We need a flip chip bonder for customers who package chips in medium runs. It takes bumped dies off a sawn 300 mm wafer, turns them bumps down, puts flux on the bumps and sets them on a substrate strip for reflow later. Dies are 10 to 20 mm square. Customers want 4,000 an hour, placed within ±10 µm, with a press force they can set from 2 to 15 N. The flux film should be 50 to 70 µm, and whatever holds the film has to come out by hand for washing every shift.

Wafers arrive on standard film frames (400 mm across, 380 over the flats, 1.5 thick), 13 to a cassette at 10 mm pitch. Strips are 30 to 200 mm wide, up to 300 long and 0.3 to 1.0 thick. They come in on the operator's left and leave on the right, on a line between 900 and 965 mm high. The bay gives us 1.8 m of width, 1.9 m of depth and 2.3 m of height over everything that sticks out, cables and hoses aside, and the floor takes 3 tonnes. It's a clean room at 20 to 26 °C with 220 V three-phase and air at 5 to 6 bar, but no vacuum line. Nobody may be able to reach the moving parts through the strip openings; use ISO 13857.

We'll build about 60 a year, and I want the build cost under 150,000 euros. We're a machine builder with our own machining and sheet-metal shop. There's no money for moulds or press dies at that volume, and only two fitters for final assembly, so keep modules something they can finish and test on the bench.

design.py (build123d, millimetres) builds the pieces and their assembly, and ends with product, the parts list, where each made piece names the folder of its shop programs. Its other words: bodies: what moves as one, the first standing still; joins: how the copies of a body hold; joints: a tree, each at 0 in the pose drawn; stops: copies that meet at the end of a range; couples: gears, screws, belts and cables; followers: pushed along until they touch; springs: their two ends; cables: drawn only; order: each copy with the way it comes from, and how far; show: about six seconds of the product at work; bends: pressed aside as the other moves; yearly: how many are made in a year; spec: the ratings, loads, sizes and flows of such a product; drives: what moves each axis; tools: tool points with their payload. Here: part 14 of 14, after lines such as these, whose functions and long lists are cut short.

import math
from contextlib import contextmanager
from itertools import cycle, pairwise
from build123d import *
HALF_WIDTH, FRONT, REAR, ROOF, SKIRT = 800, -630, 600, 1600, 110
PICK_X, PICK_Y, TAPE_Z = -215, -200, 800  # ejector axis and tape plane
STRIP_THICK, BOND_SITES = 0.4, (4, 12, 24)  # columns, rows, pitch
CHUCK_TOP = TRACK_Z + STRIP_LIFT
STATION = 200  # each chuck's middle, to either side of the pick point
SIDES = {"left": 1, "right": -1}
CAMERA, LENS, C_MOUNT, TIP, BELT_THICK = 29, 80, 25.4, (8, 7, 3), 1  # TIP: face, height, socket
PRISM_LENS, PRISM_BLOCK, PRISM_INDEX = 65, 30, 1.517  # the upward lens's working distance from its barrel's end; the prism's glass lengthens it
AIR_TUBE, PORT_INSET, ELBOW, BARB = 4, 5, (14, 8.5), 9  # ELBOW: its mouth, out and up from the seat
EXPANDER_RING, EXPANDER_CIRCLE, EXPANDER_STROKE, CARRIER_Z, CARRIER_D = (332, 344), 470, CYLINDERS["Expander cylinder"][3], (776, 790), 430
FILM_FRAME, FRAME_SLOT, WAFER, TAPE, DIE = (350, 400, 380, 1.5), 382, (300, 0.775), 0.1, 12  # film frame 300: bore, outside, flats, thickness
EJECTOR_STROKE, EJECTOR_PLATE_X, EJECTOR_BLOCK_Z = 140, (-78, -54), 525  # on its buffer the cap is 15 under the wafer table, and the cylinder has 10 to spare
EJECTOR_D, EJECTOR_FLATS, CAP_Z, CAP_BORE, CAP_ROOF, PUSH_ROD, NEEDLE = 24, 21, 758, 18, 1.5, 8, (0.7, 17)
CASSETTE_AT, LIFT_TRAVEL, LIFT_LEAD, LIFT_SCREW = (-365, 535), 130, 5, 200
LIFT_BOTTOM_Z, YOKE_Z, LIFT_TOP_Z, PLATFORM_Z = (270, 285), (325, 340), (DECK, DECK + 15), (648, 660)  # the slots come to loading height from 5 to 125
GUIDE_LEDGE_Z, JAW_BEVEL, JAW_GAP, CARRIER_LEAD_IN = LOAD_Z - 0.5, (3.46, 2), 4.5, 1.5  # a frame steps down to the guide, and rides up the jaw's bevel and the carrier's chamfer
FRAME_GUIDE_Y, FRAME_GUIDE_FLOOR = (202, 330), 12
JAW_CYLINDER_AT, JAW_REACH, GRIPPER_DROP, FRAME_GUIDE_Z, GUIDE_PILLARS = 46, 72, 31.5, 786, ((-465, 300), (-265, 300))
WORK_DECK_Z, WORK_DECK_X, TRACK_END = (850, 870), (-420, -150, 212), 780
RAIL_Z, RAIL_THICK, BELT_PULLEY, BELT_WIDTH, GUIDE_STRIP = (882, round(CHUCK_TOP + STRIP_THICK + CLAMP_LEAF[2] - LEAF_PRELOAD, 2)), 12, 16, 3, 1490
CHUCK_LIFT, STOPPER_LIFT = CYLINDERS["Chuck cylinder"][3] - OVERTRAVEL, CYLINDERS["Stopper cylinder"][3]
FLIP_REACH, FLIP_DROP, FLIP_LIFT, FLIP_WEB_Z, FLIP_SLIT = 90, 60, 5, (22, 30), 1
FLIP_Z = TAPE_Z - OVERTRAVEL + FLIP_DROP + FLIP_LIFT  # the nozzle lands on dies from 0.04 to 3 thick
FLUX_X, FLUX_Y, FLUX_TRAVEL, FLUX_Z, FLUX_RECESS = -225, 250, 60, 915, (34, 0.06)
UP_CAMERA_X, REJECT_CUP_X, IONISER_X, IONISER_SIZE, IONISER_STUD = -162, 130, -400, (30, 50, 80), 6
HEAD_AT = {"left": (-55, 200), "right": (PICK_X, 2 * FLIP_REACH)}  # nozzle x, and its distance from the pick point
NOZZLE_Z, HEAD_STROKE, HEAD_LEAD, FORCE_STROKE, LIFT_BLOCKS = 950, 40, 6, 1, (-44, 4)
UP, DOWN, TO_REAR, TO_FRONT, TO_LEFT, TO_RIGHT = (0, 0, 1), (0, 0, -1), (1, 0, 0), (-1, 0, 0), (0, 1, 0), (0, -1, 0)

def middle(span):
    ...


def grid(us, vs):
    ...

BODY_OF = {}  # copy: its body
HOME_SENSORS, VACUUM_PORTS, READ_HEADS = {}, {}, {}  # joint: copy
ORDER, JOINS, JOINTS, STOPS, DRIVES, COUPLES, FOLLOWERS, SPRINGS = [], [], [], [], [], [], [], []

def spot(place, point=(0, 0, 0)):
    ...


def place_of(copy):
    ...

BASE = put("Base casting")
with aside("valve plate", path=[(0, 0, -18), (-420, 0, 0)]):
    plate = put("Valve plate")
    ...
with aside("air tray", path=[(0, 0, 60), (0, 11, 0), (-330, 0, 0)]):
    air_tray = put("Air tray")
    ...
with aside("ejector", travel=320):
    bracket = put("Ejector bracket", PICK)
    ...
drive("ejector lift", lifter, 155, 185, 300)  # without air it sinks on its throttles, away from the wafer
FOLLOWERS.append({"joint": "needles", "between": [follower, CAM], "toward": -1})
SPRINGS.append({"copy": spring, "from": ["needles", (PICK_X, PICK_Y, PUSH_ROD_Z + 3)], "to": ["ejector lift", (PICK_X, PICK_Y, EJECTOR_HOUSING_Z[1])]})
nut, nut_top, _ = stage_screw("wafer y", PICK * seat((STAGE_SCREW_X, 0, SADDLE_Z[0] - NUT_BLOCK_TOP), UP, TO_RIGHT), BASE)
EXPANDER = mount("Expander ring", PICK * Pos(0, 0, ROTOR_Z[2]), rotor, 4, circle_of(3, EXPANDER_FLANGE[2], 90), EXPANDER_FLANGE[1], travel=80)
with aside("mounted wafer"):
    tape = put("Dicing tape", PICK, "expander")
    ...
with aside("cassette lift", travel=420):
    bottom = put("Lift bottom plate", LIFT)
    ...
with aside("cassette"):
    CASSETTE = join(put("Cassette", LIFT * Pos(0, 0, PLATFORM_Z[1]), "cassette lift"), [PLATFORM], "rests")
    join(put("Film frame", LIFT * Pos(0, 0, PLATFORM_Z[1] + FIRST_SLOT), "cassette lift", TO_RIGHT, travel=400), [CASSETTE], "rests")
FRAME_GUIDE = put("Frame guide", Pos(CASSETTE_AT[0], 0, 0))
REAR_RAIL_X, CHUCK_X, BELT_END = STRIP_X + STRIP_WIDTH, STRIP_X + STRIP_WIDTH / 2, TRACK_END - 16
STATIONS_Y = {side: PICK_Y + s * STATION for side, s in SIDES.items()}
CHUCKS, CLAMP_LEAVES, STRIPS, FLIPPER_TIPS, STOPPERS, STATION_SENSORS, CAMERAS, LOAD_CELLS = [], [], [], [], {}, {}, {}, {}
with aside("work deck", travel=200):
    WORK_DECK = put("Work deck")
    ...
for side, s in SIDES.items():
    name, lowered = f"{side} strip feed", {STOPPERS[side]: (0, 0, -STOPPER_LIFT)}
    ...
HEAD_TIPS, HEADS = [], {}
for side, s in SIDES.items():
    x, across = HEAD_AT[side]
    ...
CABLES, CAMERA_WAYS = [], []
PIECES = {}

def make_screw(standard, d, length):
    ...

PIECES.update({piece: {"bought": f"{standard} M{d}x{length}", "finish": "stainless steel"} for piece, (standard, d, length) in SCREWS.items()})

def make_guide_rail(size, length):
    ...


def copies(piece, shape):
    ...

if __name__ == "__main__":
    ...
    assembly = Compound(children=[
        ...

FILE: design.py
        *copies("Guide rail 12x95", make_guide_rail(12, 95)),  # Guide rail 12x95
        *copies("Guide rail 12x112", make_guide_rail(12, 112)),  # Guide rail 12x112
        *copies("Guide rail 12x206", make_guide_rail(12, 206)),  # Guide rail 12x206
        *copies("Guide rail 12x638", make_guide_rail(12, 638)),  # Guide rail 12x638
        *copies("Guide rail 15x255", make_guide_rail(15, 255)),  # Guide rail 15x255
        *copies("Guide rail 15x518", make_guide_rail(15, 518)),  # Guide rail 15x518
        *copies("Guide rail 20x484", make_guide_rail(20, 484)),  # Guide rail 20x484
        *copies("Guide rail 20x680", make_guide_rail(20, 680)),  # Guide rail 20x680
        *copies("Cap screw M2.5x8", make_screw("ISO4762", 2.5, 8)),  # Cap screw M2.5x8
        *copies("Cap screw M2.5x10", make_screw("ISO4762", 2.5, 10)),  # Cap screw M2.5x10
        *copies("Cap screw M2.5x12", make_screw("ISO4762", 2.5, 12)),  # Cap screw M2.5x12
        *copies("Cap screw M2.5x20", make_screw("ISO4762", 2.5, 20)),  # Cap screw M2.5x20
        *copies("Cap screw M2.5x40", make_screw("ISO4762", 2.5, 40)),  # Cap screw M2.5x40
        *copies("Cap screw M3x8", make_screw("ISO4762", 3, 8)),  # Cap screw M3x8
        *copies("Cap screw M3x10", make_screw("ISO4762", 3, 10)),  # Cap screw M3x10
        *copies("Cap screw M3x12", make_screw("ISO4762", 3, 12)),  # Cap screw M3x12
        *copies("Cap screw M3x16", make_screw("ISO4762", 3, 16)),  # Cap screw M3x16
        *copies("Cap screw M3x20", make_screw("ISO4762", 3, 20)),  # Cap screw M3x20
        *copies("Cap screw M3x25", make_screw("ISO4762", 3, 25)),  # Cap screw M3x25
        *copies("Cap screw M3x30", make_screw("ISO4762", 3, 30)),  # Cap screw M3x30
        *copies("Cap screw M4x8", make_screw("ISO4762", 4, 8)),  # Cap screw M4x8
        *copies("Cap screw M4x10", make_screw("ISO4762", 4, 10)),  # Cap screw M4x10
        *copies("Cap screw M4x12", make_screw("ISO4762", 4, 12)),  # Cap screw M4x12
        *copies("Cap screw M4x16", make_screw("ISO4762", 4, 16)),  # Cap screw M4x16
        *copies("Cap screw M4x20", make_screw("ISO4762", 4, 20)),  # Cap screw M4x20
        *copies("Cap screw M4x30", make_screw("ISO4762", 4, 30)),  # Cap screw M4x30
        *copies("Cap screw M4x40", make_screw("ISO4762", 4, 40)),  # Cap screw M4x40
        *copies("Cap screw M4x45", make_screw("ISO4762", 4, 45)),  # Cap screw M4x45
        *copies("Cap screw M4x50", make_screw("ISO4762", 4, 50)),  # Cap screw M4x50
        *copies("Cap screw M4x60", make_screw("ISO4762", 4, 60)),  # Cap screw M4x60
        *copies("Cap screw M5x10", make_screw("ISO4762", 5, 10)),  # Cap screw M5x10
        *copies("Cap screw M5x12", make_screw("ISO4762", 5, 12)),  # Cap screw M5x12
        *copies("Cap screw M5x16", make_screw("ISO4762", 5, 16)),  # Cap screw M5x16
        *copies("Cap screw M5x20", make_screw("ISO4762", 5, 20)),  # Cap screw M5x20
        *copies("Cap screw M5x25", make_screw("ISO4762", 5, 25)),  # Cap screw M5x25
        *copies("Cap screw M5x35", make_screw("ISO4762", 5, 35)),  # Cap screw M5x35
        *copies("Cap screw M5x45", make_screw("ISO4762", 5, 45)),  # Cap screw M5x45
        *copies("Cap screw M5x60", make_screw("ISO4762", 5, 60)),  # Cap screw M5x60
        *copies("Cap screw M6x10", make_screw("ISO4762", 6, 10)),  # Cap screw M6x10
        *copies("Cap screw M6x12", make_screw("ISO4762", 6, 12)),  # Cap screw M6x12
        *copies("Cap screw M6x16", make_screw("ISO4762", 6, 16)),  # Cap screw M6x16
        *copies("Cap screw M6x25", make_screw("ISO4762", 6, 25)),  # Cap screw M6x25
        *copies("Cap screw M8x20", make_screw("ISO4762", 8, 20)),  # Cap screw M8x20
        *copies("Cap screw M8x35", make_screw("ISO4762", 8, 35)),  # Cap screw M8x35
        *copies("Cap screw M8x120", make_screw("ISO4762", 8, 120)),  # Cap screw M8x120
        *copies("Pan screw M3x5", make_screw("ISO7045", 3, 5)),  # Pan screw M3x5
        *copies("Pan screw M4x6", make_screw("ISO7045", 4, 6)),  # Pan screw M4x6
        *copies("Pan screw M4x8", make_screw("ISO7045", 4, 8)),  # Pan screw M4x8
        *copies("Pan screw M4x20", make_screw("ISO7045", 4, 20)),  # Pan screw M4x20
        *copies("Button screw M3x8", make_screw("ISO7380", 3, 8)),  # Button screw M3x8
        *copies("Button screw M4x5", make_screw("ISO7380", 4, 5)),  # Button screw M4x5
        *copies("Button screw M4x6", make_screw("ISO7380", 4, 6)),  # Button screw M4x6
        *copies("Button screw M4x8", make_screw("ISO7380", 4, 8)),  # Button screw M4x8
        *copies("Button screw M4x10", make_screw("ISO7380", 4, 10)),  # Button screw M4x10
        *copies("Button screw M4x12", make_screw("ISO7380", 4, 12)),  # Button screw M4x12
        *copies("Button screw M5x8", make_screw("ISO7380", 5, 8)),  # Button screw M5x8
        *copies("Button screw M5x10", make_screw("ISO7380", 5, 10)),  # Button screw M5x10
        *copies("Button screw M6x40", make_screw("ISO7380", 6, 40)),  # Button screw M6x40
    ])

# ================================================================ PRODUCT
def head_at(side, x, across):
    """Joint values that bring a nozzle to x, so far from the pick point."""
    return {f"{side} head traverse": x - HEAD_AT[side][0], f"{side} gantry": across - HEAD_AT[side][1]}


def suction(name, mouth, bore):
    """The vacuum passage from a mouth to its port."""
    return {"of": "vacuum", "bar": -0.85, "in": mouth, "out": spot(place_of(VACUUM_PORTS[name]), (0, 0, BARB - 1)), "bore": bore}


def nozzles(left=NOZZLE_Z, right=NOZZLE_Z):
    """Once a nozzle has landed, its head goes on by half the force stroke, and the voice coil alone presses."""
    moves = {}
    for side, z in zip(SIDES, (left, right)):
        overtravel = FORCE_STROKE / 2 * (z < NOZZLE_Z)
        moves.update({f"{side} head lift": z - NOZZLE_Z - overtravel, f"{side} bond force": overtravel})
    return moves


def both(axis, value):
    return {f"{side} {axis}": value for side in SIDES}


OVER_FLIPPER, OVER_FLUX, OVER_CAMERA = (PICK_X, 2 * FLIP_REACH), (FLUX_X, FLUX_Y), (UP_CAMERA_X, FLUX_Y)
TAKE_Z, DIP_Z, BOND_Z = (z + round(WAFER[1], 1) for z in (FLIP_Z + FLIP_DROP, FLUX_Z, CHUCK_TOP + STRIP_THICK))
FOCUS_Z = WORK_DECK_Z[1] + CAMERA / 2 + PRISM_LENS - PRISM_BLOCK / 2 + CAMERA * (1 - 1 / PRISM_INDEX)  # 944.4: the bumps of any die come there with 2.6 or more of the lift to spare
IN_FOCUS = round(FOCUS_Z + WAFER[1] - NOZZLE_Z, 1)
OVER_SITE = {side: (CHUCK_X + 1.5 * BOND_SITES[2], STATION + s * BOND_SITES[2] / 2) for side, s in SIDES.items()}
ON_DIE = round(TAPE_Z + WAFER[1] + FLIP_DROP - FLIP_Z, 1)
STRIP_OUT = BELT_END + STATIONS_Y["right"]
BELT_TURN = round(360 * STRIP_OUT / (math.pi * BELT_PULLEY))
WORK_CYCLE = [
    (0.6, {**nozzles(right=TAKE_Z), "left flipper": 180, "wafer x": 5 * DIE, "wafer y": -4 * DIE, "right flux slide": FLUX_TRAVEL, "cassette lift": 70}),
    (0.4, {**nozzles(left=BOND_Z), "left flipper lift": ON_DIE, "right flux slide": 0, "needle cam": 45}),
    (0.3, {**nozzles(), "left flipper lift": 0, "needle cam": 0}),
    (0.6, {**head_at("right", *OVER_FLUX), "left flipper": 0, "left flux slide": FLUX_TRAVEL, "loader": -300}),
    (0.6, {**head_at("left", *OVER_FLIPPER), "right flipper": 180, "left flux slide": 0, "wafer x": -4 * DIE, "wafer y": 5 * DIE, "wafer turn": 3}),
    (0.3, {**nozzles(TAKE_Z, DIP_Z), "right flipper lift": ON_DIE, "needle cam": 45}),
    (0.3, {**nozzles(), "right flipper lift": 0, "needle cam": 0}),
    (0.5, {**head_at("left", *OVER_FLUX), **head_at("right", *OVER_CAMERA), "right head lift": IN_FOCUS, "right head turn": 90, "right flipper": 0, "loader jaw": 3}),
    (0.6, {**nozzles(left=DIP_Z), **head_at("right", *OVER_SITE["right"]), "loader": 0}),
    (0.3, nozzles(right=BOND_Z)),
    (0.4, {**nozzles(), **head_at("left", *OVER_CAMERA), "left head lift": IN_FOCUS, "left head turn": -90}),
    (0.6, {**head_at("left", *OVER_SITE["left"]), **head_at("right", *OVER_FLIPPER), "right head turn": 0, "wafer x": 0, "wafer y": 0, "wafer turn": 0}),
    (0.3, {**nozzles(left=BOND_Z), "right chuck": -CHUCK_LIFT, "loader jaw": 0, "ejector lift": -EJECTOR_STROKE / 2}),
    (0.3, {**nozzles(), **both("stopper", -STOPPER_LIFT), "left chuck": -CHUCK_LIFT, "ejector lift": -EJECTOR_STROKE}),
    (0.9, {**head_at("left", *HEAD_AT["left"]), "left head turn": 0, "cassette lift": 0, "expander": EXPANDER_STROKE, **both("strip feed", STRIP_OUT), "front belt pulley": BELT_TURN, "rear belt pulley": -BELT_TURN}),
]

product = {
    "name": "Automatic dual-head flip chip bonder",
    "yearly": 60,

    "pieces": PIECES,
    "bodies": {body: [copy for copy in BODY_OF if BODY_OF[copy] == body] for body in dict.fromkeys(BODY_OF.values())},
    "joins": JOINS,
    "joints": JOINTS,
    "stops": STOPS,
    "couples": COUPLES,
    "followers": FOLLOWERS,
    "springs": SPRINGS,
    "bends": grid(CLAMP_LEAVES, STRIPS),
    "drives": DRIVES,
    "tools": [*({"on": tip, "at": spot(place_of(tip)), "payload_kg": 0.002} for tip in HEAD_TIPS + FLIPPER_TIPS),  # a die 30 square
              *({"on": chuck, "at": (*spot(place_of(chuck))[:2], CHUCK_TOP), "payload_kg": 0.3} for chuck in CHUCKS),
              {"on": EXPANDER, "at": (PICK_X, PICK_Y, TAPE_Z), "payload_kg": 0.5},
              {"on": GRIPPER_JAW, "at": spot(place_of(GRIPPER_JAW), (JAW_REACH, 0, 0)), "payload_kg": 0.5},
              {"on": PLATFORM, "at": (*CASSETTE_AT, PLATFORM_Z[1]), "payload_kg": 6.5}],  # 13 mounted wafers
    # Supplies:
    #   220 V three-phase, 13 A: plug, gland, mains terminals, main breaker, mains filter.
    #   200 V drives, 8 A a phase: 4 mm2 cores through two contactors in series to the drive breakers, 6 A for each of the four servo drives.
    #   220 V single-phase, 3 x 6 A: one branch breaker each for the power supplies, for monitor and power socket, and for the computers' backup supplies.
    #   24 V motors, 20 A: first power supply, through the contactors and four channels of the circuit protector, to the stepper drives and the head drive.
    #   24 V control, 20 A: second power supply, the other four channels, terminal strip, to safety controller, ioniser, fieldbus modules, valves, brakes, lights, tower and fans.
    #   Earth: mains terminals to the earth terminals, with a clamp each for cover frame, walls, rear doors, supply panel, shelf, top housing, console and the cabinet plate's stud, which leads on to the base.
    #   Air, 5 to 6 bar, in two circuits: right filter set, dump valve, the cylinders' valves; left filter set, release air valve, both flipper regulators, the release galleries.
    #   Vacuum, -85 kPa: the vacuum ejector, behind its own filter and valve, feeds the lower manifold.
    # Loads and inputs:
    #   Servo drives 1 and 2: gantry, head traverse and head lift, left and right, by the gantry looms and the cable carriers. A forcer and its read head have a cable each.
    #   Servo drive 3: wafer x and y by the right riser, cassette lift by the left. 4: both flippers and the needle cam, by the right riser.
    #     One cable takes a servo's power, encoder and brake; the five brakes hang on their drives' brake outputs.
    #   Head drive: both turn motors and their encoders, and both voice coils with their contact sensors, by the cable carriers.
    #   Stepper drive 1: belts, width motors and left flux slide. 2: right flux slide, flipper lifts, loader and wafer turn. All by the looms under the work deck.
    #   Digital modules, through the terminal strip: a two-core lead to each valve's solenoid, a multicore to the sensor board, the bond stations' strip sensors, the work light, the line and handler sockets. The tower is wired direct.
    #   Sensor board: seven home sensors, two strip sensors, the light barrier's receiver (its emitter is fed from the terminal strip), and the piston switches of chucks, stoppers, expander and ejector.
    #   Sensor module, through the terminal strip: both pressure switches, the console's buttons, and the seven vacuum sensors, which confirm each pick, hand-over, release and strip.
    #   Analogue modules, through the terminal strip: both load cells in, both heads' force settings out. The fieldbus hub links all modules to the vision computer; the distribution block feeds them.
    #   Safety controller: both stop buttons, five guard switches, the rear doors' three reed contacts and the contactors' mirror contacts, each on an input of its own.
    #     It vents the cylinders by the dump valve and has the drives brake; after 0.3 s it takes their torque off and drops the contactors. The valves keep their 24 V.
    #     While the console's upper button is held, the axes run slowly under the raised hood, for setting up. The power cabinet's doors open only by key.
    #   Vision computer: five cameras, each feeding its ring light, and a trigger lead from each servo drive. Sequence computer: a bus cable to each drive and to the safety controller.
    #     Both show on the monitor through the console switch; the network switch leads to a data port.
    #   Fans: one two-core lead each from the terminal strip, with a loop at the door's pivot.
    #   Upper manifold: the cylinders of chucks, stoppers, loader jaw, expander and ejector, and the release air. Lower manifold: vacuum to chucks and ejector cap, vacuum or a puff to each flipper and head.
    "cables": CABLES,
    "order": ORDER,
    "show": [{"move": move, "seconds": seconds} for seconds, move in WORK_CYCLE],
    "spec": {"size": [None, 2 * HALF_WIDTH, None], "grams": 2600000,
             "wafer": 300, "bar": 6, "volts": 220, "watts": 5000,
             "flows": [suction("left head lift", spot(place_of(HEAD_TIPS[0]), UP), 1), suction("left flipper", spot(place_of(FLIPPER_TIPS[0]), UP), 1),
                       suction("ejector lift", (PICK_X + 6, PICK_Y, TAPE_Z - 2 * CAP_ROOF), 1)],
             "mates": [[FRAME_ON_TABLE, "film frame 300"], [CASSETTE, "frame slots 300"], [FRAME_GUIDE, "frame slots 300", [CASSETTE_AT[0], middle(FRAME_GUIDE_Y), GUIDE_LEDGE_Z], list(UP)]]},
}
